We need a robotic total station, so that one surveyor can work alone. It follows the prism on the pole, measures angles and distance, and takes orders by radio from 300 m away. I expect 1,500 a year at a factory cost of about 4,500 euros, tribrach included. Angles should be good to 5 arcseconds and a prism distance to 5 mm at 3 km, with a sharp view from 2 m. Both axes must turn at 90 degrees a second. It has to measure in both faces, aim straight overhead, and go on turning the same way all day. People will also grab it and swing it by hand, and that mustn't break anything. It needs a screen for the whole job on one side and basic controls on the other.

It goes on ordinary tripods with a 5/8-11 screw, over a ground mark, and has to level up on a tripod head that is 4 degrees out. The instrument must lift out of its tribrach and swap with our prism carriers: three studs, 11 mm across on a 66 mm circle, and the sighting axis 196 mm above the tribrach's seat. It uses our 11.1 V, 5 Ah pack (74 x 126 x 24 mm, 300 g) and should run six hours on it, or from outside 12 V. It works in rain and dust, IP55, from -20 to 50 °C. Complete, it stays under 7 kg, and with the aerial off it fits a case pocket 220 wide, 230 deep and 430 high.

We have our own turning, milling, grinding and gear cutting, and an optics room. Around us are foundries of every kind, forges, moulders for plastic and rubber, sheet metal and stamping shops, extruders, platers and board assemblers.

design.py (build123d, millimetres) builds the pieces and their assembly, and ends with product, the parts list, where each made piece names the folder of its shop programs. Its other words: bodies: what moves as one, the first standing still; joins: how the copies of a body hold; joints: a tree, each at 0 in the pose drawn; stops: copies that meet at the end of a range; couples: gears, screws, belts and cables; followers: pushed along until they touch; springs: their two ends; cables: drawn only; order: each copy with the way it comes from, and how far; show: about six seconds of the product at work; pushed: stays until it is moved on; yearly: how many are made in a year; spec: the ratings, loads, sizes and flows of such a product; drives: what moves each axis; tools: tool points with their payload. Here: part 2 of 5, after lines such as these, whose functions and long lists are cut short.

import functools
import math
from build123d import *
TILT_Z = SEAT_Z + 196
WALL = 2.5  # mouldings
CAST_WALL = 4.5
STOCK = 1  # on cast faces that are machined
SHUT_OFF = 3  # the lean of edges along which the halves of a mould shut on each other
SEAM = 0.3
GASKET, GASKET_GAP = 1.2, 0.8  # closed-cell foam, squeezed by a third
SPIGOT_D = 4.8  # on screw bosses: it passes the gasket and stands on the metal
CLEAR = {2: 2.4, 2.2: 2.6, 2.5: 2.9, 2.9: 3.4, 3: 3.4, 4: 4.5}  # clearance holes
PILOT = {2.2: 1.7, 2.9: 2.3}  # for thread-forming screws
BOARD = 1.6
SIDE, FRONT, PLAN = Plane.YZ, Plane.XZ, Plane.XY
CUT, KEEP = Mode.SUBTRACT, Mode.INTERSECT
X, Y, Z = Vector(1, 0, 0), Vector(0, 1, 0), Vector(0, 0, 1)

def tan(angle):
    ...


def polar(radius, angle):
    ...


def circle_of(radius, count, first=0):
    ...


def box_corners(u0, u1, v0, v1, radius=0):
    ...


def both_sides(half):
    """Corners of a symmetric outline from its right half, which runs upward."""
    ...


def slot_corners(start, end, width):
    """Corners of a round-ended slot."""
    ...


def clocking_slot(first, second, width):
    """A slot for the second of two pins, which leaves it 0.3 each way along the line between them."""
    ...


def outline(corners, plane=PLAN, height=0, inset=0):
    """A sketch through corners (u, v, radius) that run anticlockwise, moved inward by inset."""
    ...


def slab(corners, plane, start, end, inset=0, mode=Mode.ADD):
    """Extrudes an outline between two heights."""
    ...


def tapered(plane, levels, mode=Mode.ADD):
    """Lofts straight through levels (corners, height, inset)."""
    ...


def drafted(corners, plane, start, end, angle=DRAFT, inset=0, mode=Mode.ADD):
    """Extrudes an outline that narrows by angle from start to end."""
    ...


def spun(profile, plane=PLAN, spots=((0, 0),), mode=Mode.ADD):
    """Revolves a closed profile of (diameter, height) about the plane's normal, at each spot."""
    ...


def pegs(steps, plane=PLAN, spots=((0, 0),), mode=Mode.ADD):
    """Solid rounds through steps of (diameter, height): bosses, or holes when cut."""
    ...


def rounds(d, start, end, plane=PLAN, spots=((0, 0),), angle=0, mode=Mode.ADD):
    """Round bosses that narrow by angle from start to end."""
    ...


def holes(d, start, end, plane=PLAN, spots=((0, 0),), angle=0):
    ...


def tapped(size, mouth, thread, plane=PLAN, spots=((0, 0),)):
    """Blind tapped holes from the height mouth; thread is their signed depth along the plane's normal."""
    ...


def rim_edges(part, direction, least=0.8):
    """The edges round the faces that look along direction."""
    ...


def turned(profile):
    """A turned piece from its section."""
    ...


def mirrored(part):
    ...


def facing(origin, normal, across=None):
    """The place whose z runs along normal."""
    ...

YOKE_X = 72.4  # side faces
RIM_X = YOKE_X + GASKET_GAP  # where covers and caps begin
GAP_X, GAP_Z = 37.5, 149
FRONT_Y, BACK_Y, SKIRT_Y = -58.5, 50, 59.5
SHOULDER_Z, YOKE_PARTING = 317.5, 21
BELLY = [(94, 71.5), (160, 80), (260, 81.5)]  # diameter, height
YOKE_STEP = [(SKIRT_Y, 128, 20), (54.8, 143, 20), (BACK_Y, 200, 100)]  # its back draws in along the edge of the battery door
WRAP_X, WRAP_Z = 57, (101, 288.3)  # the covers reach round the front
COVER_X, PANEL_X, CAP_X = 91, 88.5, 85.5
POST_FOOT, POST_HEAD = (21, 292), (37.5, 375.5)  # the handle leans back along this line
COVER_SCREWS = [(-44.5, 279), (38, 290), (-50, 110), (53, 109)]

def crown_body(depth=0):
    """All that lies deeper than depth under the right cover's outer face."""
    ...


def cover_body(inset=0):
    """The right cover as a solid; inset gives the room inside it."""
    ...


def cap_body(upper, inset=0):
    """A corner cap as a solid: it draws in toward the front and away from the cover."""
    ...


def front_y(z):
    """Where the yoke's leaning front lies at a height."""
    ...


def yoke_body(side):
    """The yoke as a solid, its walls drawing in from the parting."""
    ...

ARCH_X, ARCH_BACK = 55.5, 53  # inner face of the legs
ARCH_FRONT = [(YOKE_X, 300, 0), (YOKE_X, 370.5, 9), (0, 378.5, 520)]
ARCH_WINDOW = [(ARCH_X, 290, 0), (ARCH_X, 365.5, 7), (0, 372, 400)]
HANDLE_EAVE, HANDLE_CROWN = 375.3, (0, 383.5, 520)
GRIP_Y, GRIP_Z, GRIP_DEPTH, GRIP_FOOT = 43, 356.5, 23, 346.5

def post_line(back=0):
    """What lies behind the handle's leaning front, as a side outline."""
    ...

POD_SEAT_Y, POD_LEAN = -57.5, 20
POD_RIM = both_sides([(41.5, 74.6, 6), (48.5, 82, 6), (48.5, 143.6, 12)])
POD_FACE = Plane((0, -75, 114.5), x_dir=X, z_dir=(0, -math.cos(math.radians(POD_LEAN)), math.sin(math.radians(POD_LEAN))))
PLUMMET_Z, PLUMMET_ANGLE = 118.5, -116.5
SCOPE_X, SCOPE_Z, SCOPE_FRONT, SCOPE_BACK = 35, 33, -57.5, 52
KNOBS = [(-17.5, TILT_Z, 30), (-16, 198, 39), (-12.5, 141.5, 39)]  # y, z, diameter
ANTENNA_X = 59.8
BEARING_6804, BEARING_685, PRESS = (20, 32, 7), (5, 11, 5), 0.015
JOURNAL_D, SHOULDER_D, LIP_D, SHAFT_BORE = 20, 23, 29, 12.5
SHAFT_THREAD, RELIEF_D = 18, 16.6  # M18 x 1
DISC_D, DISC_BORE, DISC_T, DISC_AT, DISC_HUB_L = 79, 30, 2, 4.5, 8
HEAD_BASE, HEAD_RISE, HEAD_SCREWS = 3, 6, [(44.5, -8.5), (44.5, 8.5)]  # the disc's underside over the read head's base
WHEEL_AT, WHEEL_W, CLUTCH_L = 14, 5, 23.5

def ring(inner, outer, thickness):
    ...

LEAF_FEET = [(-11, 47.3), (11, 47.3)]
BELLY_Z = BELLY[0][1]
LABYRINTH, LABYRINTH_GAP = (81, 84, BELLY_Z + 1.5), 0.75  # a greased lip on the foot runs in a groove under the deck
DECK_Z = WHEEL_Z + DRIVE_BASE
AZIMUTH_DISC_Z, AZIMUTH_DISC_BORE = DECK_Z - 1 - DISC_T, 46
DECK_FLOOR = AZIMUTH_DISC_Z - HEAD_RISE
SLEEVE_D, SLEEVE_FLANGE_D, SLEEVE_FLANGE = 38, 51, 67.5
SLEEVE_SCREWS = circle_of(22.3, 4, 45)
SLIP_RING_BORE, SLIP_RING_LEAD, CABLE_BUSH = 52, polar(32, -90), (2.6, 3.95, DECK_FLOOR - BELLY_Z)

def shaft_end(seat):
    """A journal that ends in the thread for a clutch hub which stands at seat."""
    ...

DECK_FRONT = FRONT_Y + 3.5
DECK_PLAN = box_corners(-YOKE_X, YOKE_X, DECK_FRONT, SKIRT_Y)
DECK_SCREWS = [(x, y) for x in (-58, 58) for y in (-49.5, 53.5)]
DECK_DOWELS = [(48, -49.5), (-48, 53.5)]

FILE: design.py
DOWEL_SLOT = clocking_slot(*DECK_DOWELS, 3)  # in the yoke: the first dowel centres it, the second only clocks it
HEAD_SLIDE = 7  # a read head slides this far off its disc
DECK_WELL, DECK_BAY = 83, box_corners(-48 - HEAD_SLIDE, 48 + HEAD_SLIDE, -14, 14, 3.2)
DECK_GROOVE = (LABYRINTH[0] - 2 * LABYRINTH_GAP, LABYRINTH[1] + 2 * LABYRINTH_GAP, LABYRINTH[2] + LABYRINTH_GAP)
GUARD_D, GUARD_T, GUARD_SCREWS = 85.4, 0.5, [polar(46, angle) for angle in (-60, -125, 140)]
DECK_LANE = slot_corners((0, -36), (0, -48), 6.4)  # leads the slip ring's cable past the disc
DECK_HEAD_SCREWS = [(way * u, way * v) for way in (1, -1) for u, v in HEAD_SCREWS]
DECK_SEAT = DECK_Z - 3  # under its screws' heads
BRIDGE_AT = PLUMMET_ANGLE + 90
POSTS = circle_of(49, 2, BRIDGE_AT)


@functools.cache
def deck_casting():
    with BuildPart() as piece:
        drafted(DECK_PLAN, PLAN, DECK_Z + STOCK, BELLY_Z - STOCK, 2, -1.2)
        pegs([(BELLY[0][0] - 8, BELLY_Z - STOCK), *BELLY, (260, 100)], mode=KEEP)
        holes(DECK_WELL - 2, DECK_Z + 2, DECK_FLOOR + STOCK, angle=5)
        holes(SLEEVE_D - 3, DECK_Z, 65, angle=3)
    return piece.part


def make_deck():
    with BuildPart() as piece:
        add(deck_casting())
        slab(DECK_PLAN, PLAN, BELLY_Z, DECK_Z, mode=KEEP)
        holes(DECK_WELL, DECK_FLOOR, DECK_Z)
        slab(DECK_BAY, PLAN, DECK_FLOOR, DECK_Z, mode=CUT)
        slab(DECK_LANE, PLAN, DECK_FLOOR, DECK_Z, mode=CUT)
        holes(SLEEVE_D, 65, DECK_Z)
        spun([(DECK_GROOVE[0], 65), (DECK_GROOVE[1], 65), DECK_GROOVE[1:], DECK_GROOVE[::2]], mode=CUT)
        holes(CLEAR[3], 65, DECK_Z, PLAN, SLEEVE_SCREWS)
        holes(4, 65, DECK_Z, PLAN, [SLIP_RING_LEAD])
        holes(2.5, 65, DECK_Z, PLAN, DECK_HEAD_SCREWS)
        tapped(2.5, DECK_Z, -5.5, PLAN, LEAF_FEET + GUARD_SCREWS)
        tapped(4, DECK_Z, -7, PLAN, POSTS)
        pegs([(8, 65), (8, DECK_SEAT), (CLEAR[4], DECK_SEAT), (CLEAR[4], DECK_Z)], PLAN, DECK_SCREWS, CUT)
        holes(3, 65, DECK_Z, PLAN, DECK_DOWELS)
    return piece.part


def make_disc_guard():
    """Roofs the code disc against the worm's grease and the clutch's dust."""
    with BuildPart() as piece:
        rounds(GUARD_D, 0, GUARD_T)
        rounds(8, 0, GUARD_T, PLAN, GUARD_SCREWS)
        holes(AZIMUTH_DISC_BORE + 1, -1, 1)
        for way in (-1, 1):
            slab(box_corners(*sorted((way * 32.6, way * 50)), -5.9, 5.9, 1), PLAN, -1, 1, mode=CUT)
        holes(CLEAR[2.5], -1, 1, PLAN, GUARD_SCREWS)
    return piece.part


# ---------------------------------------------------------------- optical plummet and compensator
BRIDGE_H, BRIDGE_SEAT = 15, 13
BRIDGE_Z = PLUMMET_Z - BRIDGE_H / 2
BRIDGE_PLAN = [(-55, -6, 5.9), (-24, -6, 8), (-12, -18, 4), (12, -18, 4), (24, -6, 8), (55, -6, 5.9), (55, 6, 5.9), (24, 6, 8), (12, 14, 4), (-12, 14, 4), (-24, 6, 8), (-55, 6, 5.9)]
BRIDGE_POSTS, LEVEL_SCREWS = [(-49, 0), (49, 0)], [(-20, 0), (20, 0)]
PRISM = 8
PRISM_WELL = box_corners(-PRISM / 2 - 0.03, PRISM / 2 + 0.03, -PRISM / 2 - 2.6, PRISM / 2 + 2.6, 2.6)  # its sides clock the prism
POST = (CLEAR[4], 12, BRIDGE_Z - DECK_Z)
# Both eyepieces turn once each way, between the flanks of a groove in which a stop screw stands; heights are from the end of their tube
FINE_PITCH, EYE_TRAVEL, EYE_STOP_D = 0.75, 0.75, 2
EYE_TIP, EYE_STOP_AT, EYE_GAP = -10.2, -5.75, EYE_TRAVEL + 0.05
EYE_GROOVE = (EYE_STOP_AT - EYE_STOP_D / 2 - EYE_TRAVEL, EYE_STOP_AT + EYE_STOP_D / 2 + EYE_TRAVEL)
EYE_THREAD_END = EYE_TIP - EYE_TRAVEL - 0.25
GLAND, GLAND_W, GLAND_RING_AT = 1.2, 2, -2.4  # room for the O-ring that seals an eyepiece and keeps its setting


def eyepiece_neck(d):
    low, high = GLAND_RING_AT - GLAND_W / 2, GLAND_RING_AT + GLAND_W / 2
    return [(d - 1, EYE_TIP), (d, EYE_TIP + 0.5), (d, EYE_GROOVE[0]), (d - 2, EYE_GROOVE[0]), (d - 2, EYE_GROOVE[1]), (d, EYE_GROOVE[1]), (d, low), (d - GLAND, low), (d - GLAND, high),
            (d + GLAND - 0.06, high), (d + GLAND - 0.06, EYE_GAP)]


def eyepiece_seat(d, end):
    return [(d + GLAND + 0.5, end), (d + GLAND, end - 0.5), (d + GLAND, end + EYE_GROOVE[0] + EYE_TRAVEL), (d, end + EYE_GROOVE[0] + EYE_TRAVEL), (d, end + EYE_THREAD_END), (d - 0.8, end + EYE_THREAD_END)]


def radial(angle):
    """The plane whose normal points away from the z axis; v runs along that axis."""
    return Plane((0, 0, 0), x_dir=(*polar(1, angle + 90), 0), z_dir=(*polar(1, angle), 0))


# The objective images the ground on a reticle that four screws centre on the standing axis. The plummet magnifies 2.4 times.
# Reticle and eyepiece ride in a draw tube, which is pulled out to focus, from infinity to 0.5 m
PLUMMET_THREAD, PLUMMET_BORE, PLUMMET_START, PLUMMET_END = 12, 6.5, 10.5, 91  # M12 x 0.75
PLUMMET_LENS, PLUMMET_LENS_AT, PLUMMET_RETICLE, PLUMMET_RETICLE_AT = 8, 35, (9, 3), 75
RETICLE_WAYS, STOP_WAY = (45, 135, 225, 315), 180  # the stop screws come from below
PLUMMET_D, PLUMMET_MOUTH, MOUTH_LEAD = 13.5, 72, 1  # the draw tube stops on this mouth, deep in the pod's recess
DRAW_BORE, DRAW_DRILL, DRAW_FLOOR, DRAW_REAMED, DRAW_TIP, DRAW_TRAVEL = 10, 9.8, 37, 39, 40, 5
DRAW_D = DRAW_BORE - 0.02  # the stem is bare brass; only the head is lacquered
DRAW_RING, DRAW_RING_AT = (8, 1), 65  # an O-ring seals and centres the stem, and keeps its setting
DRAW_GLAND_D, DRAW_GLAND = DRAW_BORE - 1.6 * DRAW_RING[1], (DRAW_RING_AT - 0.7, DRAW_RING_AT + 0.7)
DRAW_KEY_AT = 54  # a stop screw stands in a slot of the stem: it keys the draw tube, and ends its pull
DRAW_SLOT = slot_corners((0, DRAW_KEY_AT - DRAW_TRAVEL + 0.05), (0, DRAW_KEY_AT + 0.5), EYE_STOP_D + 0.1)
PLUMMET_TUBE = [(PLUMMET_LENS, PLUMMET_START), (11, PLUMMET_START), (PLUMMET_THREAD, 11), (PLUMMET_THREAD, 16), (10.8, 16), (10.8, 18), (PLUMMET_D, 18), (PLUMMET_D, PLUMMET_MOUTH), (DRAW_BORE + 0.6, PLUMMET_MOUTH),
                (DRAW_BORE, PLUMMET_MOUTH - MOUTH_LEAD), (DRAW_BORE, DRAW_REAMED), (DRAW_DRILL, DRAW_REAMED), (DRAW_DRILL, DRAW_FLOOR), (PLUMMET_BORE, DRAW_FLOOR), (PLUMMET_BORE, PLUMMET_LENS_AT), (PLUMMET_LENS, PLUMMET_LENS_AT)]
DRAW_TUBE = [(PLUMMET_BORE, DRAW_TIP), (DRAW_D - 0.6, DRAW_TIP), (DRAW_D, DRAW_TIP + 1), (DRAW_D, DRAW_GLAND[0]), *((DRAW_GLAND_D, z) for z in DRAW_GLAND), (DRAW_D, DRAW_GLAND[1]), (DRAW_D, PLUMMET_MOUTH),
             (PLUMMET_D, PLUMMET_MOUTH), (PLUMMET_D, 74.3), (17.5, 74.3), (17.5, 80), (16, 80), (16, 82), (17.5, 82), (17.5, 87), (18.5, 87.5), (18.5, PLUMMET_END - 0.4), (17.7, PLUMMET_END),
             *eyepiece_seat(PLUMMET_THREAD, PLUMMET_END), (PLUMMET_THREAD - 0.8, PLUMMET_RETICLE_AT), (PLUMMET_BORE, PLUMMET_RETICLE_AT)]
PLUMMET_EYEPIECE = [(7, EYE_TIP), *eyepiece_neck(PLUMMET_THREAD), (17.7, EYE_GAP), (18.5, EYE_GAP + 0.4), (18.5, 7), (16, 9), (12, 9), (4, 7), (4, 5.5), (7, 5.5)]
PLUMMET_ADJUST_AT = PLUMMET_RETICLE_AT + PLUMMET_RETICLE[1] / 2 + 0.2


def make_plummet_bridge():
    floor = (BRIDGE_H - PRISM) / 2
    with BuildPart() as piece:
        slab(BRIDGE_PLAN, PLAN, 0, BRIDGE_H)
        pegs([(CLEAR[4], -1), (CLEAR[4], BRIDGE_SEAT), (8, BRIDGE_SEAT), (8, BRIDGE_H + 1)], PLAN, BRIDGE_POSTS, CUT)
        holes(6, -1, floor)
        slab(PRISM_WELL, PLAN, floor, BRIDGE_H + 1, mode=CUT)
        tapped(2.5, BRIDGE_H, -6.5, PLAN, LEVEL_SCREWS)
        pegs([(PLUMMET_THREAD, 19), (PLUMMET_THREAD, 9), (11.2, 9), (11.2, 7.6), (7, 7.6), (7, 3)], FRONT, [(0, BRIDGE_H / 2)], CUT)
    return piece.part


def make_bridge_post():
    return ring(*POST)


def make_plummet_tube():
    with BuildPart() as piece:
        spun(PLUMMET_TUBE)
        holes(EYE_STOP_D, 4, 10, radial(STOP_WAY), [(0, DRAW_KEY_AT)])
    return piece.part


def make_draw_tube():
    with BuildPart() as piece:
        spun(DRAW_TUBE)
        slab(DRAW_SLOT, radial(STOP_WAY), 2, DRAW_D, mode=CUT)
        for way in RETICLE_WAYS:
            holes(2, 4, 10, radial(way), [(0, PLUMMET_ADJUST_AT)])
        holes(EYE_STOP_D, 4, 10, radial(STOP_WAY), [(0, PLUMMET_END + EYE_STOP_AT)])
    return piece.part


FLUTE_D, PLUMMET_FLUTES = 2, circle_of(9.8, 20)


def make_plummet_eyepiece():
    with BuildPart() as piece:
        spun(PLUMMET_EYEPIECE)
        holes(FLUTE_D, 0, 10, PLAN, PLUMMET_FLUTES)
    return piece.part


def prism_glass(size):
    """A right-angle prism that turns light from below toward -y."""
    with BuildPart() as piece:
        slab([(-size / 2, 0, 0), (size / 2, 0, 0), (-size / 2, size, 0)], SIDE, -size / 2, size / 2)
    return piece.part


def make_compensator():
    with BuildPart() as piece:
        slab(slot_corners(*LEVEL_SCREWS, 7), PLAN, 0, 2.5)
        pegs([(28, 0), (28, 11), (14, 13), (14, 15.5)])
        holes(CLEAR[2.5], -1, 3, PLAN, LEVEL_SCREWS)
    return piece.part


def lens(d, thickness, sag):
    """A lens with a flat land for its cell, standing on z = 0."""
    with BuildPart() as piece:
        with BuildSketch(FRONT):
            with BuildLine():
                Polyline((0, thickness + sag), (0, 0), (d / 2, 0), (d / 2, thickness), (d / 2 - 1.2, thickness))
                TangentArc((0, thickness + sag), (d / 2 - 1.2, thickness), tangent=(1, 0))
            make_face()
        revolve(axis=Axis.Z)
    return piece.part


# ---------------------------------------------------------------- yoke
INNER_X, PAD_X = 43, 45  # inside of the uprights' inner walls, and the machined pads on them
HOUSING_D, HOUSING_FLANGE, HOUSING_SCREWS = 42, 53, circle_of(24, 3, 90)
TILT_BEARING_X = 39.5
TILT_HUB_X = TILT_BEARING_X + BEARING_6804[2]
TILT_PLANE = Plane((0, 0, TILT_Z), x_dir=Y, z_dir=X)
DRIVE_SLANT = 48  # the tilt worm lies this far below the front
TILT_DRIVE = facing((-TILT_HUB_X - WHEEL_AT, 0, TILT_Z), -X, (0, math.sin(math.radians(DRIVE_SLANT)), -math.cos(math.radians(DRIVE_SLANT))))
TILT_LEAF_FEET = [tuple((TILT_DRIVE * Pos(*spot)).position)[1:] for spot in LEAF_FEET]
TILT_HEAD_SCREWS = [(v, TILT_Z + way * u) for way in (1, -1) for u, v in HEAD_SCREWS]
HEAD_PADS = box_corners(-14, 14, -50.5, 50.5, 5.2)
BOARD_X, RADIO_X, STRAP_X = 47.5, 64, 71
MAIN_SCREWS, DRIVER_SCREWS = [(y, z) for y in (-35, 35) for z in (152, 184)], [(-35, 186), (31, 164), (-4, 151)]
RADIO_SCREWS, STRAP_SCREW = [(-26, 297), (26, 297)], (33, TILT_Z + 9)
ARCH_SEAT_Y, ARCH_FOOT_Z = 45, 299
ARCH_SCREWS = [(way * x, 305.5) for way in (-1, 1) for x in (57, 66.5)]
SHELL_SCREWS = [(way * x, z) for way in (-1, 1) for x, z in ((67, 119), (60, 212), (60, 272))]
PLATE_SCREWS = [(-60, 103), (60, 103)]
POD_SCREWS = [(-35, 24.8, -17), (35, 24.8, -17), (-34, -13, -30.8)]  # on the pod's face, and the depth of their heads
FRONT_WINDOW, BACK_WINDOW = box_corners(-39, 30, 106, 127.5, 5), box_corners(-45, 45, 90, 114.5, 6)
JACK_D, JACK_PITCH, JACK_Z, JACK_HEX = 6.35, 25.4 / 36, 315.5, 3.3  # SMA: 1/4-36
WRAP_DEPTH = 1.5


def yoke_step(depth):
    """The step in the yoke's back, so deep under its face."""
    return [(y - depth, z - 0.15 * depth, r) for y, z, r in YOKE_STEP]


def yoke_room():
    """The side outline of the hollow."""
    return [(FRONT_Y + 5.5, 60, 0), (SKIRT_Y - CAST_WALL, 60, 0), *yoke_step(CAST_WALL), (BACK_Y - CAST_WALL, 283, 3), (39, 290, 3), (39, SHOULDER_Z - 5.4, 3),
            (0, SHOULDER_Z - CAST_WALL, 160), (-43.2, 304.3, 4), (FRONT_Y + 5.5, 172, 1500)]


@functools.cache
def yoke_core():
    """The sand core: the hollow less its bosses, with prints through both sides, the bottom and two windows."""
    with BuildPart() as core:
        slab(yoke_room(), SIDE, -YOKE_X - 16, YOKE_X + 16)
        slab(box_corners(-INNER_X, INNER_X, GAP_Z - 5, 340, 4), FRONT, -70, 70, mode=CUT)
        slab(FRONT_WINDOW, FRONT, 0, 72)
        slab(BACK_WINDOW, FRONT, 0, -72)
        pad = PAD_X + STOCK
        for way in (-1, 1):
            holes(HOUSING_FLANGE + 1, way * 40, way * pad, TILT_PLANE)
            rounds(HOUSING_D - 4, way * (pad + 1), way * (GAP_X + 4), TILT_PLANE, angle=5)
            for (y, z), wall in zip(COVER_SCREWS, (-52, 50, -57, 58)):
                slab(slot_corners((y, z), (wall, z), 8), SIDE, way * 60, way * (YOKE_X + 2.5), mode=CUT)
            for y, wall in ((-49.5, -60), (53.5, 64)):
                slab(box_corners(*sorted((way * 43.5, way * 63)), *sorted((wall, y - math.copysign(4.6, y))), 4), PLAN, DECK_Z - STOCK, 97, mode=CUT)
        for top in (1, -1):
            slab(box_corners(-12.5, 12.5, *sorted((top * 22, top * 49)), 3), TILT_PLANE, 40, pad, mode=CUT)
        slab(slot_corners(*TILT_LEAF_FEET, 11), SIDE, -40, -pad, mode=CUT)
        holes(8, 40, BOARD_X + STOCK, SIDE, MAIN_SCREWS, 3)
        holes(8, -40, -BOARD_X - STOCK, SIDE, DRIVER_SCREWS, 3)
        holes(9, 40, RADIO_X + STOCK, SIDE, RADIO_SCREWS, 2)
        holes(9, -40, -STRAP_X - STOCK, SIDE, [STRAP_SCREW], 2)
        for u, v, seat in POD_SCREWS:
            holes(8.5, seat + 7, seat, POD_FACE, [(u, v)])
    return core.part


@functools.cache
def yoke_skin():
    """The casting's outside, with stock on the faces that are machined."""
    with BuildPart() as body:
        add(yoke_body(YOKE_X + STOCK))
        drafted(POD_RIM, FRONT, -DECK_FRONT - 3, -FRONT_Y, 3, -0.7)
        wrap = [(FRONT_Y + WRAP_DEPTH, 95, 0), (FRONT_Y + WRAP_DEPTH, 172, 1600), (-48.3 + WRAP_DEPTH, 308, 0), (-70, 308, 0), (-70, 95, 0)]
        with BuildPart(mode=CUT):
            for way in (-1, 1):
                drafted(box_corners(*sorted((way * (WRAP_X - 0.4), way * 90)), WRAP_Z[0] - 0.2, WRAP_Z[1] + 0.4, 6), FRONT, 62, 44, 1.5, -0.2)
            slab(wrap, SIDE, -95, 95, mode=KEEP)
    return body.part


@functools.cache
def yoke_casting():
    with BuildPart() as piece:
        add(yoke_skin())
        add(yoke_core(), mode=CUT)
    return piece.part


def make_yoke():
    with BuildPart() as piece:
        add(yoke_casting())
        slab(box_corners(-YOKE_X, YOKE_X, -80, 80), PLAN, 60, 330, mode=KEEP)
        slab(box_corners(-80, 80, DECK_FRONT - SEAM, 80), PLAN, 60, DECK_Z, mode=CUT)
        tapped(4, DECK_Z, 8, PLAN, DECK_SCREWS)
        pegs([(3, DECK_Z - 1), (3, DECK_Z + 7), (0, DECK_Z + 7.5)], PLAN, DECK_DOWELS, CUT)
        slab(DOWEL_SLOT, PLAN, DECK_Z - 1, DECK_Z + 7, mode=CUT)
        for way, screws in ((1, MAIN_SCREWS), (-1, DRIVER_SCREWS)):
            pegs([(HOUSING_D, way * 30), (HOUSING_D, way * PAD_X), (HOUSING_FLANGE + 2, way * PAD_X), (HOUSING_FLANGE + 2, way * (PAD_X + 2))], TILT_PLANE, mode=CUT)
            holes(2.5, way * 30, way * 50, TILT_PLANE, HOUSING_SCREWS)
            holes(10, way * BOARD_X, way * (BOARD_X + 2), SIDE, screws)
            tapped(2.5, way * BOARD_X, -way * 5.5, SIDE, screws)
            tapped(2.5, way * YOKE_X, -way * 7.5, SIDE, COVER_SCREWS)
        slab(HEAD_PADS, TILT_PLANE, PAD_X, PAD_X + 2, mode=CUT)
        slab(slot_corners(*TILT_LEAF_FEET, 12), SIDE, -PAD_X, -PAD_X - 2, mode=CUT)
        tapped(2.5, PAD_X, -4.2, SIDE, TILT_HEAD_SCREWS)
        tapped(2.5, -PAD_X, 4.2, SIDE, TILT_LEAF_FEET)
        for x, spots in ((RADIO_X, RADIO_SCREWS), (-STRAP_X, [STRAP_SCREW])):
            holes(10, x, x + math.copysign(1.3, x), SIDE, spots)
            tapped(2.5, x, -math.copysign(6, x), SIDE, spots)
        slab(POD_RIM, FRONT, -POD_SEAT_Y - GASKET_GAP, 70, -0.6, CUT)
        holes(CLEAR[2.9], 0, -36, POD_FACE, [(u, v) for u, v, _ in POD_SCREWS])
        for way in (-1, 1):
            slab(box_corners(*sorted((way * 51.5, way * 90)), ARCH_FOOT_Z - 0.5, 330, 3.2), FRONT, -ARCH_SEAT_Y, -60, mode=CUT)
        holes(4, -30, -60, FRONT, ARCH_SCREWS)
        holes(3, -44, -52, FRONT, [spot for spot in SHELL_SCREWS if spot[1] > GAP_Z])
        holes(3, -53, -62, FRONT, [spot for spot in SHELL_SCREWS if spot[1] < GAP_Z] + PLATE_SCREWS)
        pegs([(JACK_D, 305), (JACK_D, JACK_Z), (12, JACK_Z), (12, 320)], PLAN, [(ANTENNA_X, 0)], CUT)
    return piece.part


SIDE_GASKET = [(FRONT_Y + 0.2, 81, 2), (SKIRT_Y, 81, 2), *YOKE_STEP, (BACK_Y, SHOULDER_Z - 1.5, 2), (0, SHOULDER_Z - 0.5, 240), (-48.1, 307.8, 6), (-49.5, WRAP_Z[1] + 0.5, 0), (-48.1, WRAP_Z[1] + 0.5, 0),
               (FRONT_Y + 1.7, 172, 1500), (FRONT_Y + 1.7, WRAP_Z[0] - 0.5, 0), (FRONT_Y + 0.2, WRAP_Z[0] - 0.5, 0)]


def make_side_gasket():
    with BuildPart() as piece:
        slab(SIDE_GASKET, PLAN, 0, GASKET)
        with BuildPart(mode=CUT):
            slab([(FRONT_Y + 5.5, DECK_Z, 2), (SKIRT_Y - CAST_WALL, DECK_Z, 2), *yoke_room()[2:]], PLAN, -1, 2)
            for y, z in COVER_SCREWS:
                slab(slot_corners((y, z), (2 * y, z), SPIGOT_D + 6.4), PLAN, -1, 2, mode=CUT)
        holes(SPIGOT_D + 0.2, -1, 2, PLAN, COVER_SCREWS)
    return piece.part


def make_tray_gasket():
    """A sheet with an opening for the battery bay, stuck to the battery tray: what gets by the door or its latch stays outside it."""
    with BuildPart() as piece:
        slab(SIDE_GASKET, PLAN, 0, GASKET)
        slab(BATTERY_BAY, PLAN, -1, 2, -2.6 - BAY_ROUND, CUT)
        holes(SPIGOT_D + 0.2, -1, 2, PLAN, COVER_SCREWS)
    return piece.part


# ---------------------------------------------------------------- tilt bearings
TRUNNION_X, TRUNNION_PILOT, TRUNNION_FLANGE = 31.5, 16, 39
TRUNNION_SCREWS = circle_of(15.5, 4, 45)
TRUNNION_ROOT = [(SHAFT_BORE, TRUNNION_X - 3.5), (TRUNNION_PILOT - 0.83, TRUNNION_X - 3.5), (TRUNNION_PILOT - 0.03, TRUNNION_X - 3.1), (TRUNNION_PILOT - 0.03, TRUNNION_X), (TRUNNION_FLANGE, TRUNNION_X), (TRUNNION_FLANGE, SCOPE_X),
                 (SHOULDER_D, SCOPE_X), (SHOULDER_D, TILT_BEARING_X - 0.5), (SHOULDER_D - 0.5, TILT_BEARING_X), (JOURNAL_D, TILT_BEARING_X)]
DRIVE_TRUNNION = TRUNNION_ROOT + shaft_end(TILT_HUB_X)
DISC_NUT_X = TILT_HUB_X + DISC_HUB_L
DISC_TRUNNION = TRUNNION_ROOT + [(JOURNAL_D, DISC_NUT_X - 2), (JOURNAL_D - 1, DISC_NUT_X - 1.5), (RELIEF_D, DISC_NUT_X - 1.5), (RELIEF_D, DISC_NUT_X + 0.5), (SHAFT_THREAD, DISC_NUT_X + 0.5),
                                 (SHAFT_THREAD, DISC_NUT_X + 3.3), (SHAFT_THREAD - 1.4, DISC_NUT_X + 4), (SHAFT_BORE, DISC_NUT_X + 4)]
HOUSING_MOUTH, SEAL_W = 37, 2  # a lip seal stands between the weather and each bearing
PRELOAD_SPRING = (28, 31.6, 1)  # the left bearing locates the telescope; the right one slides in a steel housing, and this spring loads both with 60 N


def housing_section(seat, lip, end):
    flange = [(HOUSING_FLANGE, PAD_X + 3), (HOUSING_D - 4, PAD_X + 3), (HOUSING_D - 4, end)] if end > PAD_X + 3 else [(HOUSING_FLANGE, end)]
    return [(32.6, HOUSING_MOUTH), (HOUSING_D - 1.03, HOUSING_MOUTH), (HOUSING_D - 0.03, HOUSING_MOUTH + 0.5), (HOUSING_D - 0.03, PAD_X), (HOUSING_FLANGE, PAD_X), *flange, (LIP_D, end), (LIP_D, lip), (seat, lip),
            (seat, HOUSING_MOUTH + 0.3)]


SPRING_SEAT_D = BEARING_6804[1] + 0.003
HOUSING = housing_section(BEARING_6804[1] - PRESS, TILT_HUB_X, PAD_X + 3)
SPRING_HOUSING = housing_section(SPRING_SEAT_D, TILT_HUB_X + PRELOAD_SPRING[2], PAD_X + 3.5)
CAPSULE_END = TILT_HUB_X + CLUTCH_L


def trunnion(section):
    with BuildPart() as piece:
        spun(section)
        holes(CLEAR[3], TRUNNION_X - 1, SCOPE_X + 1, PLAN, TRUNNION_SCREWS)
    return piece.part


def make_drive_trunnion():
    return trunnion(DRIVE_TRUNNION)


def make_disc_trunnion():
    return trunnion(DISC_TRUNNION)


def housing(section):
    with BuildPart() as piece:
        spun(section)
        holes(CLEAR[2.5], PAD_X - 1, PAD_X + 4, PLAN, HOUSING_SCREWS)
    return piece.part


def make_bearing_housing():
    return housing(HOUSING)


def make_spring_housing():
    return housing(SPRING_HOUSING)


def make_lip_seal():
    return turned([(SHOULDER_D, 0), (SHOULDER_D + 1, 0), (28, 1), (28, 0), (32.03, 0), (32.03, SEAL_W), (27, SEAL_W), (SHOULDER_D, 0.5)])


def make_tilt_ring_rotor():
    with BuildPart() as piece:
        rounds(SHAFT_BORE - 0.08, CAPSULE_END - 19, CAPSULE_END)
        holes(7.9, CAPSULE_END - 8, CAPSULE_END + 1)
    return piece.part


def make_tilt_ring_stator():
    with BuildPart() as piece:
        rounds(7.8, CAPSULE_END - 7.9, CAPSULE_END + 4.8)
        slab(box_corners(-5, 5, 3, 5), PLAN, CAPSULE_END + 0.3, CAPSULE_END + 5, mode=CUT)
        slab(box_corners(-5, 5, -5, -3), PLAN, CAPSULE_END + 0.3, CAPSULE_END + 5, mode=CUT)
    return piece.part


STRAP_T = 1
STRAP_L = math.hypot(STRAP_SCREW[0], STRAP_SCREW[1] - TILT_Z)


def make_ring_strap():
    """A fork that keeps the slip ring's stator from turning."""
    with BuildPart() as piece:
        slab([(-5, -6.5, 1), (6, -6.5, 4), (STRAP_L + 4, -4, 3.5), (STRAP_L + 4, 4, 3.5), (6, 6.5, 4), (-5, 6.5, 1)], PLAN, 0, STRAP_T)
        slab(box_corners(-7, 4.6, -3.1, 3.1, 0.6), PLAN, -1, 2, mode=CUT)
        holes(CLEAR[2.5], -1, 2, PLAN, [(STRAP_L, 0)])
    return piece.part


# ---------------------------------------------------------------- handle
GRIP_CORE_D, GRIP_END, GRIP_THREAD = 12, 56, 10
GRIP_SEAT = box_corners(-GRIP_END - 0.03, GRIP_END + 0.03, GRIP_Z - 10, GRIP_Z + 8.5, 3.2)
ARCH_WALL = 4
HANDLE_SCREWS = [(-64, 47), (64, 47)]
ARCH_TAB_Y = ARCH_SEAT_Y + 4


@functools.cache
def leg_pocket(way):
    with BuildPart() as pocket:
        drafted(box_corners(*sorted((way * (ARCH_X + ARCH_WALL), way * 90)), SHOULDER_Z + ARCH_WALL, 366, 3), FRONT, -ARCH_BACK - 1, -20, SHUT_OFF)
        slab(post_line(ARCH_WALL), SIDE, -95, 95, mode=KEEP)
    return pocket.part

@functools.cache
def arch_casting():
    """A frame that is open to the back, on two tabs."""
    frame = both_sides([(YOKE_X, SHOULDER_Z - 0.3, 0), *ARCH_FRONT[1:]])
    with BuildPart() as piece:
        drafted(frame, FRONT, -ARCH_BACK, -20, 0.7, -0.1)
        slab(post_line(), SIDE, -80, 80, mode=KEEP)
        add([leg_pocket(-1), leg_pocket(1)], mode=CUT)
        drafted(both_sides(ARCH_WINDOW), FRONT, -20, -ARCH_BACK - 1, 0.7, -0.5, CUT)
        tab = [(52.3, ARCH_FOOT_Z, 3), (YOKE_X + 0.05, ARCH_FOOT_Z, 3), (YOKE_X + 0.05, SHOULDER_Z + 2, 3), (57.5, SHOULDER_Z + 2, 0), (52.3, 310, 3)]
        for corners in (tab, [(-u, v, r) for u, v, r in reversed(tab)]):
            drafted(corners, FRONT, -ARCH_TAB_Y, -ARCH_SEAT_Y, 1.5)
    return piece.part


def make_handle_arch():
    with BuildPart() as piece:
        add(arch_casting())
        holes(CLEAR[4], -40, -60, FRONT, ARCH_SCREWS)
        slab(GRIP_SEAT, FRONT, -20, -60, mode=CUT)
        holes(CLEAR[4], -80, 80, SIDE, [(GRIP_Y, GRIP_Z)])
        for way in (-1, 1):
            holes(8.5, way * (ARCH_X + ARCH_WALL), way * 80, SIDE, [(GRIP_Y, GRIP_Z)])
        holes(2.5, 360, 380, PLAN, HANDLE_SCREWS)
    return piece.part


GRIP_CORE = [(GRIP_CORE_D - 1, -GRIP_END), (GRIP_CORE_D, -GRIP_END + 0.5), (GRIP_CORE_D, GRIP_END - 0.5), (GRIP_CORE_D - 1, GRIP_END)]


def make_grip_core():
    with BuildPart() as piece:
        pegs(GRIP_CORE)
        for way in (-1, 1):
            tapped(4, way * GRIP_END, -way * GRIP_THREAD)
    return piece.part


def grip_section(x, inset=0):
    top = 368.3 - 4.6 * (x / ARCH_X) ** 2
    rise = 1.2 * (1 - (x / ARCH_X) ** 2)
    return outline(box_corners(GRIP_Y - GRIP_DEPTH / 2 - 0.5, GRIP_Y + GRIP_DEPTH / 2 - 0.5, GRIP_FOOT + rise - 0.5, top, 8.3), SIDE, x, inset)


def make_grip():
    end = ARCH_X
    with BuildPart() as piece:
        loft([grip_section(x) for x in (-end, 0, end)])
        with BuildPart(mode=CUT):
            for half, top in ((42, 362.5), (30, 355.5)):  # two ribs' grooves
                line = both_sides([(half + 1, 340, 0), (half, top - 1.5, 4), (0, top + 1.5, 150)])
                slab(line, FRONT, -GRIP_Y, -25)
                slab(line, FRONT, -GRIP_Y - 1, -24, 1, CUT)
            loft([grip_section(x, 0.5) for x in (-end, 0, end)], mode=CUT)
        holes(GRIP_CORE_D, -60, 60, SIDE, [(GRIP_Y, GRIP_Z)])
    return piece.part


HANDLE_CAP_FOOT, HANDLE_SEAT = 364, 373.2


@functools.cache
def handle_cap_body(inset=0):
    """The blue strip over the arch, as a solid."""
    with BuildPart() as body:
        slab([(POST_HEAD[0] - 4.2, 355, 0), (59.8, 355, 0), (59.2, 390, 0), (POST_HEAD[0] + 2.7, 390, 0)], SIDE, -80, 80, inset)
        slab(both_sides([(YOKE_X + 0.5 + 2 * inset, 350, 0), (YOKE_X + 0.5 + 2 * inset, HANDLE_EAVE, 0), HANDLE_CROWN]), FRONT, -70, -20, inset, KEEP)
    return body.part


def make_handle_cap():
    with BuildPart() as piece:
        add(handle_cap_body())
        crown = [e for e in piece.edges() if e.center().Y > 55 and e.center().Z > 370 and e.bounding_box().size.X > 10]
        fillet(crown, 4)
        with BuildPart(mode=CUT) as hollow:
            add(handle_cap_body(2.2))
            fillet([e for e in hollow.edges() if e.center().Z > 370 and e.bounding_box().size.X > 10], 1.8)
        slab(box_corners(-80, 80, 340, HANDLE_CAP_FOOT), FRONT, -50, -70, mode=CUT)
        for x, y in HANDLE_SCREWS:
            rounds(8, 375, 370.9, PLAN, [(x, y)], 2)
        slab(box_corners(-80, 80, 340, 367), FRONT, -20, -ARCH_BACK - 0.15, mode=CUT)
        slab(both_sides(ARCH_FRONT), FRONT, -20, -ARCH_BACK - 0.15, -0.12, CUT)
        pegs([(CLEAR[2.5], 365), (CLEAR[2.5], HANDLE_SEAT), (5, HANDLE_SEAT), (5.2, 380)], PLAN, HANDLE_SCREWS, CUT)
    return piece.part


# ---------------------------------------------------------------- side covers and corner caps
DOOR_OPENING = [(-51, 115.2, 7), (53.5, 115.2, 8), (46.2, 200, 400), (42, 269.5, 10), (0, 271.7, 300), (-43.2, 271.3, 0.8), (-50, 172, 1200)]
DOOR_FRAME = [(u, v, 2.5) for u, v, _ in DOOR_OPENING[:2]] + DOOR_OPENING[2:]  # tighter corners, for the door's swing
PANEL_DEPTH = 0.6
PANEL_LINES = [[(-62, 142, 0), (-10, 137, 300), (33, 138.5, 6), (24, 200, 250), (20.5, 243, 7), (-10, 246, 300), (-62, 246, 0)],
               [(-62, 160.5, 0), (-20, 157, 200), (14, 157.5, 6), (10, 200, 200), (7, 226, 6), (-20, 228, 300), (-62, 228, 0)]]
COVER_SEAT_X = 87.5  # under its screws' heads
CAP_SCREWS = {True: [(-25, 281), (10, 282.5)], False: [(-32, 106), (28, 102)]}
TAB_T, TAB_SEAT = 4.8, 2.8  # the screws' heads are sunk in the tabs
TRAY_X, TRAY_T, TRAY_EAR = 76.5, 2, 1.6
TRAY_SCREWS = [(-8, 277), (25, 277), (-14, 107.5), (10, 106.5)]
LATCH_X, LATCH_Z = 77, (246, 271)
KNOB_BOARD_X = 77.6
KNOB_BOARD_SCREWS = [(-29, 232), (1, 262), (-29, 170), (1, 165), (-29, 118)]
SIDE_KEY_AT, SIDE_KEY = (0, 104.3), (25, 8.4)
TAIL_X = 68.5
WRAP_END = 1.3  # where the lip round the front leaves the cover's corners; from there its ends lean


def tail_line(gap=0):
    """What lies between the two side covers, behind the yoke."""
    return both_sides([(TAIL_X - 1.2 - gap, 20, 0), (TAIL_X - 1.2 - gap, 40, 0), (RIM_X - gap, 72, 0), (RIM_X - gap, 400, 0)])


def skin_cut(corners, depth, mode=CUT):
    """Takes the outer face down by depth, within an outline."""
    with BuildPart() as patch:
        slab(corners, SIDE, 80, 95)
        add(crown_body(depth), mode=CUT)
    add(patch.part, mode=mode)


def panel_lines():
    with BuildPart() as lines:
        for line in PANEL_LINES:
            slab(line, SIDE, 80, 95)
            slab(line, SIDE, 79, 96, 1, CUT)
        slab(DOOR_OPENING, SIDE, 79, 96, 1.6, KEEP)
        add(crown_body(PANEL_DEPTH + 0.5), mode=CUT)
    add(lines.part, mode=CUT)


def inside_bosses(d, foot, spots):
    """Bosses that grow from the cover's inside down to foot."""
    with BuildPart() as bosses:
        rounds(d, foot, 92, SIDE, spots, -0.6)
        add(cover_body(WALL / 2), mode=KEEP)
    add(bosses.part)


SEAL_LEDGE = [(-62, 95, 0), (-55.2, 95, 0), (-55.2, 172, 1500), (-46.4, 289.6, 0), (-62, 289.6, 0)]  # along the front wall
RIB_OUT, RIB_IN, RIB_TOP, RIB_ROOT = 1.5, 3, 315.2, 1  # the rib keeps to the middle of the yoke's back wall, and passes in front of the handle's seat
SEAL_RIB = [(SKIRT_Y - RIB_IN, 84, 0), (SKIRT_Y - RIB_OUT, 84, 0), *yoke_step(RIB_OUT), (BACK_Y - RIB_OUT, 290.5, 3), (ARCH_SEAT_Y - 2, 297.5, 3), (ARCH_SEAT_Y - 2, RIB_TOP, 2.5), (26, RIB_TOP, 0),
            (26, RIB_TOP - 1.5, 0), (ARCH_SEAT_Y - 3.5, RIB_TOP - 1.5, 1), (ARCH_SEAT_Y - 3.5, 297, 4.5), (BACK_Y - RIB_IN, 290, 1.5), *yoke_step(RIB_IN)[::-1]]


@functools.cache
def under_cover():
    """What lies under the right cover's rim."""
    wrap = [(-70, 90, 0), (FRONT_Y + WRAP_DEPTH - SEAM, 90, 0), (FRONT_Y + WRAP_DEPTH - SEAM, 172, 1600), (-48.3 + WRAP_DEPTH - SEAM, 308, 0), (-70, 308, 0)]
    low, high, lean = WRAP_Z[0] + WRAP_END, WRAP_Z[1] - WRAP_END, (RIM_X + 1 - WRAP_X) * tan(SHUT_OFF)
    with BuildPart() as under:
        slab(tail_line(), FRONT, 80, -120)
        with BuildPart(mode=CUT):
            tapered(SIDE, [(wrap, WRAP_X - 1, 0.3), (wrap, RIM_X + 0.1, 0.05)])
            slab([(WRAP_X, low + lean, 5.6), (RIM_X + 1, low, 0), (RIM_X + 1, high, 0), (WRAP_X, high - lean, 5.6)], FRONT, 40, 70, mode=KEEP)
    return under.part


def tab_notches(mode=CUT):
    """Let the corner caps' tabs in under the cover's rim."""
    for upper, spots in CAP_SCREWS.items():
        for y, z in spots:
            drafted(box_corners(y - 4.3, y + 4.3, *sorted((z, z + (13 if upper else -10)))), SIDE, RIM_X + TAB_T + 0.1, 70, -SHUT_OFF, mode=mode)


def seal_rib(corners):
    with BuildPart() as rib:
        drafted(corners, SIDE, RIM_X, 92, -0.6)
        add(cover_body(WALL / 2), mode=KEEP)
    add(rib.part)


@functools.cache
def cover_shell():
    """What both side covers share, as the right one."""
    with BuildPart() as piece:
        add(cover_body())
        add(cover_body(WALL), mode=CUT)
        add(under_cover(), mode=CUT)
        seal_rib(SEAL_RIB)
        fillet(piece.edges(Select.NEW), RIB_ROOT)
        seal_rib(SEAL_LEDGE)
        inside_bosses(7.6, RIM_X, COVER_SCREWS)
        rounds(SPIGOT_D, RIM_X, YOKE_X, SIDE, COVER_SCREWS, 2)
        pegs([(CLEAR[2.5], 70), (CLEAR[2.5] + 0.3, COVER_SEAT_X), (5, COVER_SEAT_X), (5.2, 93)], SIDE, COVER_SCREWS, CUT)
        tab_notches()
        for spots in CAP_SCREWS.values():
            inside_bosses(5.8, RIM_X + TAB_T, spots)
            holes(PILOT[2.9] + 0.1, 74, 86.5, SIDE, spots, 0.5)
    return piece.part


def latch_opening(mode=CUT, deeper=0):
    drafted(box_corners(-62, -41, LATCH_Z[0] - SEAM, LATCH_Z[1] + SEAM), SIDE, LATCH_X - SEAM - deeper, 93, -SHUT_OFF, deeper * tan(SHUT_OFF), mode)


def right_cover_openings():
    slab(DOOR_FRAME, SIDE, 80, 95, mode=CUT)
    latch_opening()
    slab(box_corners(-49.6, -41, CATCH_AT[1] - 6.5, CATCH_AT[1] + 6.5), SIDE, TRAY_X - SEAM, 80, mode=CUT)


def make_right_cover():
    with BuildPart() as piece:
        add(cover_shell())
        right_cover_openings()
        inside_bosses(5.8, TRAY_X + TRAY_EAR, TRAY_SCREWS)
        holes(PILOT[2.9] + 0.1, 74, 86.5, SIDE, TRAY_SCREWS, 0.5)
    return piece.part


KNOB_SEAT_X = 88.1
ENCODER_BODY, ENCODER_BUSH, ENCODER_THREAD = 6.5, 13.5, 7  # M7 x 0.75
KNOB_GLAND = (11.8, 1.6)  # each encoder's nut draws it against the cover, on an O-ring of 2


def stylus_notch(mode=CUT):
    """In the left cover's heel."""
    rounds(8.4, 78, 95, SIDE, [(95, 49.5)], -SHUT_OFF, mode)


def make_left_cover():
    with BuildPart() as piece:
        add(cover_shell())
        skin_cut(DOOR_OPENING, PANEL_DEPTH)
        stylus_notch()
        panel_lines()
        seat, (gland, depth) = KNOB_BOARD_X + ENCODER_BODY, KNOB_GLAND
        inside_bosses(16, seat, [(y, z) for y, z, _ in KNOBS])
        for y, z, d in KNOBS:
            pegs([(gland, 80), (gland, seat + depth), (ENCODER_THREAD + 0.4, seat + depth), (ENCODER_THREAD + 0.4, KNOB_SEAT_X), (d + 1.4, KNOB_SEAT_X), (d + 2, 93)], SIDE, [(y, z)], CUT)
        extrude(SIDE.offset(85) * Pos(*SIDE_KEY_AT) * Face(Wire([Edge.make_ellipse(SIDE_KEY[0] / 2 + 0.15, SIDE_KEY[1] / 2 + 0.15)])), 10, dir=X, mode=CUT)
        inside_bosses(4.6, KNOB_BOARD_X, KNOB_BOARD_SCREWS)
        holes(PILOT[2.2] + 0.1, 74, 85.5, SIDE, KNOB_BOARD_SCREWS, 0.5)
    return mirrored(piece.part)


CAP_WALL = 2.2


@functools.cache
def corner_cap(upper):
    with BuildPart() as piece:
        add(cap_body(upper))
        add(cap_body(upper, CAP_WALL), mode=CUT)
        for y, z in CAP_SCREWS[upper]:
            root = WRAP_Z[1] + 1.4 + (y + 50) * 0.052 if upper else WRAP_Z[0] - 1.4 - (y - FRONT_Y) * 0.092
            tab = [(y - 4, z - 4, 3.7), (y + 4, z - 4, 3.7), (y + 4, root, 0), (y - 4, root, 0)] if upper else [(y - 4, root, 0), (y + 4, root, 0), (y + 4, z + 4, 3.7), (y - 4, z + 4, 3.7)]
            drafted(tab, SIDE, RIM_X, RIM_X + TAB_T, 0.6)
        pegs([(5.9, RIM_X - 1), (5.75, RIM_X + TAB_SEAT), (CLEAR[2.9], RIM_X + TAB_SEAT), (CLEAR[2.9], RIM_X + TAB_T + 1)], SIDE, CAP_SCREWS[upper], CUT)
        if not upper:
            drafted(box_corners(-55.3, 54.6, 82.3, 83.5), SIDE, RIM_X, CAP_X - 1.8, -0.6)  # presses the gasket
            for half, z, width, depth in ((10, 84.5, 3, 1), (8.5, 80.8, 1.4, 0.4)):  # the height mark
                drafted(slot_corners((-half, z), (half, z), width), SIDE, CAP_X + 0.1, CAP_X - depth, 8, mode=CUT)
    return piece.part


def make_upper_right_cap():
    return corner_cap(True)


def make_lower_right_cap():
    return corner_cap(False)


def make_upper_left_cap():
    return mirrored(corner_cap(True))


def make_lower_left_cap():
    return mirrored(corner_cap(False))


KNOB_H, KNOB_RISE = 12.7, KNOB_SEAT_X + 0.4 - KNOB_BOARD_X
ENCODER_SHAFT, ENCODER_H = (6, 4.5), 20  # D shaft: diameter, and across its flat
KNOB_HUB_AT, KNOB_CLIP, KNOB_CLIP_AT = 3, (9.6, 10.2, 3), 3.3  # the clip closes the knob's slit hub on the shaft


def side_knob(d):
    """Six flutes round a cone, and six scallops in its face."""
    with BuildPart() as piece:
        rounds(d, 0, KNOB_H, angle=8)
        chamfer(piece.edges().sort_by(Axis.Z)[-1], 0.8)
        for angle in range(0, 360, 60):
            flute = Plane((*polar(d / 2 - 0.75, angle), 0), x_dir=(*polar(1, angle + 90), 0), z_dir=(*polar(1, angle), tan(8)))
            slab(both_sides([(d * 0.11 - 0.2, -2, 0), (d * 0.11 + 0.2, 16, 0)]), flute, 0, 3, mode=CUT)
        holes(d * 0.2, KNOB_H + 0.1, KNOB_H - 0.7, PLAN, circle_of(d / 2 - 3, 6), 20)
        holes(d - 4.6, -0.1, KNOB_H - WALL, angle=8)
        rounds(9.8, KNOB_H - WALL, KNOB_HUB_AT, angle=0.7)
        (shaft, flat), floor = ENCODER_SHAFT, ENCODER_H - KNOB_RISE
        with BuildPart(mode=CUT):
            pegs([(shaft + 0.6, KNOB_HUB_AT - 0.1), (shaft + 0.02, KNOB_HUB_AT + 0.4), (shaft - 0.04, floor - 2.9), (shaft - 0.04, floor), (5, floor), (4.9, KNOB_H - WALL)])
            slab(box_corners(flat - shaft / 2, 5, -4, 4), PLAN, floor - 2.9, floor + 0.01, mode=CUT)
            drafted(box_corners(flat - shaft / 2, 5, -4, 4), PLAN, floor + 0.01, KNOB_H, -1, mode=CUT)
        drafted(box_corners(-0.7, 0.7, -5.5, 5.5), PLAN, KNOB_HUB_AT - 1, floor + 0.5, 1, mode=CUT)
    return piece.part


def make_focus_knob():
    return side_knob(KNOBS[0][2])


def make_drive_knob():
    return side_knob(KNOBS[1][2])


def make_knob_encoder():
    with BuildPart() as piece:
        slab(box_corners(-6, 6, -5.9, 5.9, 0.5), PLAN, 0, ENCODER_BODY)
        rounds(ENCODER_THREAD, ENCODER_BODY, ENCODER_BUSH)
        holes(6.06, 3, ENCODER_BUSH + 1)
    return piece.part


def make_encoder_shaft():
    shaft, flat = ENCODER_SHAFT
    with BuildPart() as piece:
        rounds(shaft, 3.05, ENCODER_H)
        slab(box_corners(flat - shaft / 2, 5, -4, 4), PLAN, ENCODER_H - 5, 25, mode=CUT)
    return piece.part


def oval(length, width, height):
    return Pos(0, 0, height) * Face(Wire([Edge.make_ellipse(length / 2, width / 2)]))


def make_side_key():
    """A boot that is bonded into the cover and stands on the knob board; its thin top carries a plunger for the switch."""
    length, width = SIDE_KEY
    shoulder, top = COVER_X - WALL - 0.5 - KNOB_BOARD_X, COVER_X + 1 - KNOB_BOARD_X
    with BuildPart() as piece:
        extrude(oval(length + 5, width, 0), shoulder, dir=Z)
        loft([oval(length, width - 0.1, shoulder), oval(length - 0.2, width - 0.3, top - 0.8), oval(length - 2.5, width - 2, top)], ruled=True)
        loft([oval(length - 1.5, width - 2, 0), oval(length - 3, width - 2.5, top - 0.7)], mode=CUT)
        loft([oval(6.6, 2.9, 5.4), oval(7, 3.2, top - 0.7)])
    return piece.part


BATTERY = [(-40, 127, 12), (34, 127, 4), (34, 253, 4), (-40, 253, 4)]  # the large corner lets it in one way only
BATTERY_X, DOOR_T = (61, 85), 2.3
HINGE, HINGE_PIN = (84.2, 122.6), 2
TRAY_LUGS, FORK_GAP, HINGE_PIN_L = (-24, 18), 3.4, 10
DOOR_LUGS = [y + way * FORK_GAP for y in TRAY_LUGS for way in (-1, 1)]
CATCH_AT, LATCH_TRAVEL = (-20, 263), 2.5
LATCH_GUIDES = [(-33, CATCH_AT[1]), (-7, CATCH_AT[1])]
LATCH_T, LATCH_END, SPRING_SEAT = 3, 1, 13
GUIDE_X, SPRING_D, SPRING_WIRE = TRAY_X + LATCH_T + 0.2, 5, 0.5
TRAY_SEAT = TRAY_X + TRAY_EAR - TRAY_T
CONTACTS_AT, CONTACTS_X, CONTACTS = (24.5, 238), 54.5, (12, 22, 0)
BATTERY_Y, BATTERY_Z = (BATTERY[0][0] + BATTERY[1][0]) / 2, (BATTERY[0][1] + BATTERY[2][1]) / 2
BATTERY_BAY = [(u, v + 1.3 if v > BATTERY_Z else v, r) for u, v, r in BATTERY]  # its roof is higher, so that the pack can tip as it is drawn
BAY_ROUND = 1  # at its flange, and along its floor within the pack's chamfer
BATTERY_PAD, PAD_GAP = (20, 12, 2.4), 1.6  # foam: two in the roof keep the pack when the door is open, one on the door presses it on its seal
DOOR_PAD_AT, LATCH_RAMP = (10, 234), 28


def make_battery_door():
    door = [(u, max(v, HINGE[1] - 6 - SEAM), r) for u, v, r in DOOR_FRAME]
    with BuildPart() as piece:
        slab(door, SIDE, 80, 95, SEAM)
        add(crown_body(PANEL_DEPTH), mode=KEEP)
        add(crown_body(PANEL_DEPTH + DOOR_T), mode=CUT)
        panel_lines()
        for half, z in ((10, 263.5), (6, 260.5), (2.5, 257.5)):  # the mark that points down, the way the door opens
            skin_cut(slot_corners((-half, z), (half, z), 1.2), PANEL_DEPTH + 0.4)
        x, z = HINGE
        for y in DOOR_LUGS:
            with BuildPart():
                drafted(box_corners(y - 1.4, y + 1.4, z - 3.2, z + 3.2), SIDE, 88, x - 3.2, 0.7)
                slab([(x - 3, z - 3, 2.9), (92, z - 3.4, 0), (92, z + 3.4, 0), (x - 3, z + 3, 2.9)], FRONT, -y - 3, -y + 3, mode=KEEP)
        for y in (-22, 16):  # ribs that back the battery
            drafted(box_corners(y - 0.7, y + 0.7, 160, 222), SIDE, 87.2, BATTERY_X[1] + SEAM)
        slab(key_corners(DOOR_PAD_AT, (*BATTERY_PAD[:2], 0), 0.5), SIDE, 84, BATTERY_X[1] + PAD_GAP, mode=CUT)
        rounds(4.6, 88, TRAY_X + LATCH_T + 0.5, SIDE, [CATCH_AT], 0.6)
        holes(PILOT[2.2] + 0.1, 78, 86.5, SIDE, [CATCH_AT], 0.5)
        holes(HINGE_PIN + 0.2, -40, 40, FRONT, [HINGE])
    return piece.part


def make_door_latch():
    y, z = CATCH_AT
    low, high = LATCH_Z
    top = TRAY_X + LATCH_T
    with BuildPart() as piece:
        add(cover_body())
        button = lambda back: [(-62, low, 0), (front_y(low) + back, low, 0), (front_y(high) + back, high, 0), (-62, high, 0)]
        tapered(SIDE, [(button(4.2), LATCH_X, 0), (button(4.2), 93, 0.25)], KEEP)
        slab([(front_y(z) + 3, z - 6, 0), (LATCH_END, z - 6, 1), (LATCH_END, z - 1.1, 0), (LATCH_END + 7, z - 0.9, 0.5), (LATCH_END + 7, z + 0.9, 0.5), (LATCH_END, z + 1.1, 0), (LATCH_END, z + 6, 1), (front_y(z) + 3, z + 6, 0)], SIDE, TRAY_X, top)
        for u, v in LATCH_GUIDES:
            slab(slot_corners((u - LATCH_TRAVEL, v), (u, v), 5.3), SIDE, 70, 82, mode=CUT)
        slab(slot_corners((y - LATCH_TRAVEL, z), (y, z), 2.8), SIDE, 70, 82, mode=CUT)
        window = lambda edge: box_corners(y - LATCH_TRAVEL - 2.7, edge, z - 2.7, z + 2.7)
        tapered(SIDE, [(window(y - 0.1), TRAY_X, 0), (window(y - 0.1 + LATCH_T * tan(LATCH_RAMP)), top, 0)], CUT)  # the catch screw's head rides down this ramp
    return piece.part


def make_latch_spring():
    return ring(SPRING_D - 2 * SPRING_WIRE, SPRING_D, SPRING_SEAT - LATCH_END)


def make_battery_tray():
    floor, under, z = BATTERY_X[0], TRAY_X - TRAY_T, CATCH_AT[1]
    with BuildPart() as piece:
        drafted(BATTERY_BAY, SIDE, TRAY_X, floor - TRAY_T, 0.7, -2.6)
        fillet(rim_edges(piece.part, -X), BAY_ROUND + TRAY_T)
        slab(BATTERY, SIDE, YOKE_X + GASKET, TRAY_X, -6.6)  # the gasket's seat
        fillet(piece.edges(Select.NEW).group_by(Axis.X)[0], BAY_ROUND)
        slab([(-20, 102.6, 3), (16, 101.6, 3), (26, 126, 0), (-30, 126, 0)], SIDE, under, TRAY_X)
        slab([(-40, 254, 0), (32, 254, 0), (30, 281.5, 3), (20, 281.5, 3), (17, 277.5, 3), (3, 277.5, 3), (0, 281.5, 3), (-13, 281.5, 3), (-18, 271, 3), (-40, 271, 3)], SIDE, under, TRAY_X)
        rounds(8.2, TRAY_X, TRAY_X + TRAY_EAR, SIDE, TRAY_SCREWS, 3)
        for v in TRAY_LUGS:
            with BuildPart():
                drafted(box_corners(v - 1.7, v + 1.7, HINGE[1] - 3, 126), SIDE, TRAY_X, HINGE[0] + 3, 0.6)
                slab([(70, HINGE[1] - 2.7, 0), (HINGE[0] + 2.4, HINGE[1] - 2.4, 2.3), (HINGE[0] + 2.4, HINGE[1] + 2.4, 2), (70, 127.5, 0)], FRONT, -v - 3, -v + 3, mode=KEEP)
        drafted(box_corners(-17, 11, 124.4, 127.5), SIDE, TRAY_X, BATTERY_X[1] - 0.5, 0.6)  # a shelf under the middle of the pack
        with BuildPart(mode=CUT) as bay:
            drafted(BATTERY_BAY, SIDE, 90, floor, 0.6, -0.55)
            fillet(rim_edges(bay.part, -X), BAY_ROUND)
        rounds(5, TRAY_X, GUIDE_X, SIDE, LATCH_GUIDES)
        slab(box_corners(SPRING_SEAT, SPRING_SEAT + 2, z - 4, z + 4), SIDE, TRAY_X, TRAY_X + 3)
        slab(box_corners(LATCH_END - 0.5, SPRING_SEAT, z - SPRING_D / 2 - SEAM, z + SPRING_D / 2 + SEAM), SIDE, 70, TRAY_X, mode=CUT)
        holes(6.4, 70, 78, SIDE, [CATCH_AT])
        holes(PILOT[2.2], 70, 82, SIDE, LATCH_GUIDES)
        pegs([(5.8, 70), (5.8, TRAY_SEAT), (CLEAR[2.9], TRAY_SEAT), (CLEAR[2.9], 80)], SIDE, TRAY_SCREWS, CUT)
        slab(key_corners(CONTACTS_AT, CONTACTS), SIDE, 55, 62, mode=CUT)
        holes(HINGE_PIN - 0.02, -40, 40, FRONT, [HINGE])
    return piece.part


def block(corners, plane, start, end):
    with BuildPart() as piece:
        slab(corners, plane, start, end)
    return piece.part


def make_battery_contacts():
    (y, z), (width, height, _) = CONTACTS_AT, CONTACTS
    with BuildPart() as piece:
        slab(box_corners(y - width / 2, y + width / 2, z - height / 2, z + height / 2), SIDE, CONTACTS_X, BATTERY_X[0] - GASKET_GAP, 0.03)
        slab(box_corners(y - width / 2, y + width / 2, z - height / 2, z + height / 2), SIDE, CONTACTS_X, BATTERY_X[0] - 2, -1.5)
        rounds(1.8, 60, BATTERY_X[0], SIDE, [(y, z + 3.6 * k - 5.4) for k in range(4)])
    return piece.part


def make_contact_gasket():
    """Seals the contacts between their block and the pack."""
    return frame_gasket(key_corners((0, 0), CONTACTS), 0.4, 3.4)


def make_battery_pad():
    return block(key_corners((0, 0), (*BATTERY_PAD[:2], 1)), PLAN, 0, BATTERY_PAD[2])


def make_battery():
    """The pack has a scoop for a finger in each long edge."""
    with BuildPart() as piece:
        slab(BATTERY, SIDE, *BATTERY_X)
        chamfer(piece.faces().sort_by(Axis.X)[0].edges(), 1)
        for edge, _, _ in BATTERY[:2]:
            slab(key_corners((edge, BATTERY_Z), (20, 30, 6)), SIDE, TRAY_X - 3, BATTERY_X[1] + 1, mode=CUT)
    return piece.part


CLIP_AT = [(-34.2, 222), (-34.2, 272)]  # keep two cables off the tilt axis's code disc


def make_cable_clip():
    with BuildPart() as piece:
        slab(box_corners(-4, 4, -3, 3), PLAN, 0, 4.5)
        slab(box_corners(-2.6, 2.6, -4, 4), PLAN, 1.2, 3.5, mode=CUT)
    return piece.part


def make_radio():
    with BuildPart() as piece:
        slab(box_corners(-30, 30, 287.5, 306, 2), SIDE, RADIO_X, RADIO_X + BOARD)
        slab(box_corners(-20, 20, 289, 304.5, 1), SIDE, RADIO_X, RADIO_X + 5)
        holes(2.7, 60, 70, SIDE, RADIO_SCREWS)
    return piece.part


def make_antenna_jack():
    with BuildPart() as piece:
        rounds(JACK_D, -6.5, 9)
        slab([(*spot, 0) for spot in circle_of(5.5, 6)], PLAN, 0, JACK_HEX)
    return piece.part


def make_antenna():
    """A jointed whip on a knurled SMA coupling."""
    grooves = [step for z in (67, 70, 73) for step in ((12.3 - (z - 67) * 0.1, z), (11.4 - (z - 67) * 0.1, z + 0.4), (12.2 - (z - 67) * 0.1, z + 0.8))]
    with BuildPart() as piece:
        pegs([(13.2, 0), (13.2, 4), (14.8, 4.4), (14.8, 13), (13.2, 13.8), (13.2, 29.5), (12.2, 30), (13.2, 30.5), (13.2, 46.5), (12.4, 47), (13.2, 47.5), (13, 58), *grooves, (8.2, 104), (6, 104.4), (5.8, 140.5), (4.4, 142.3), (2, 143)])
        holes(JACK_D, -1, 6)
        holes(0.8, 4, 14, PLAN, circle_of(7.5, 24))
        slab(box_corners(-2.2, 2.2, -8, -3.5), PLAN, 31, 43, mode=CUT)
        for way in (-1, 1):
            holes(2.6, way * 5.8, way * 8, SIDE, [(0, 37.5)])
    return piece.part


# ---------------------------------------------------------------- front pod (u across, v up its leaning face)
POD_WINDOW, POD_LCD = box_corners(-5, 31, -8.2, 16.3, 0.6), box_corners(-7.5, 33.3, -10.7, 19, 0.5)
POD_KEYS, POD_KEY = [(-16.7 + 14.8 * k, -18.7) for k in range(4)], (11.4, 6.3, 2)
POD_BOARD_AT = -WALL - 4
POD_BOARD = [(-24.8, -24.5, 1), (39.6, -24.5, 1), (39.6, 20.3, 1), (-15.5, 20.3, 1), (-15.5, -12.5, 1), (-24.8, -12.5, 1)]
POD_BOARD_SCREWS = [(-11.5, 15), (-11.5, -7), (36.4, 15), (36.4, -7)]
SCOOP_Y, WINDOW_T = -61.8, 1
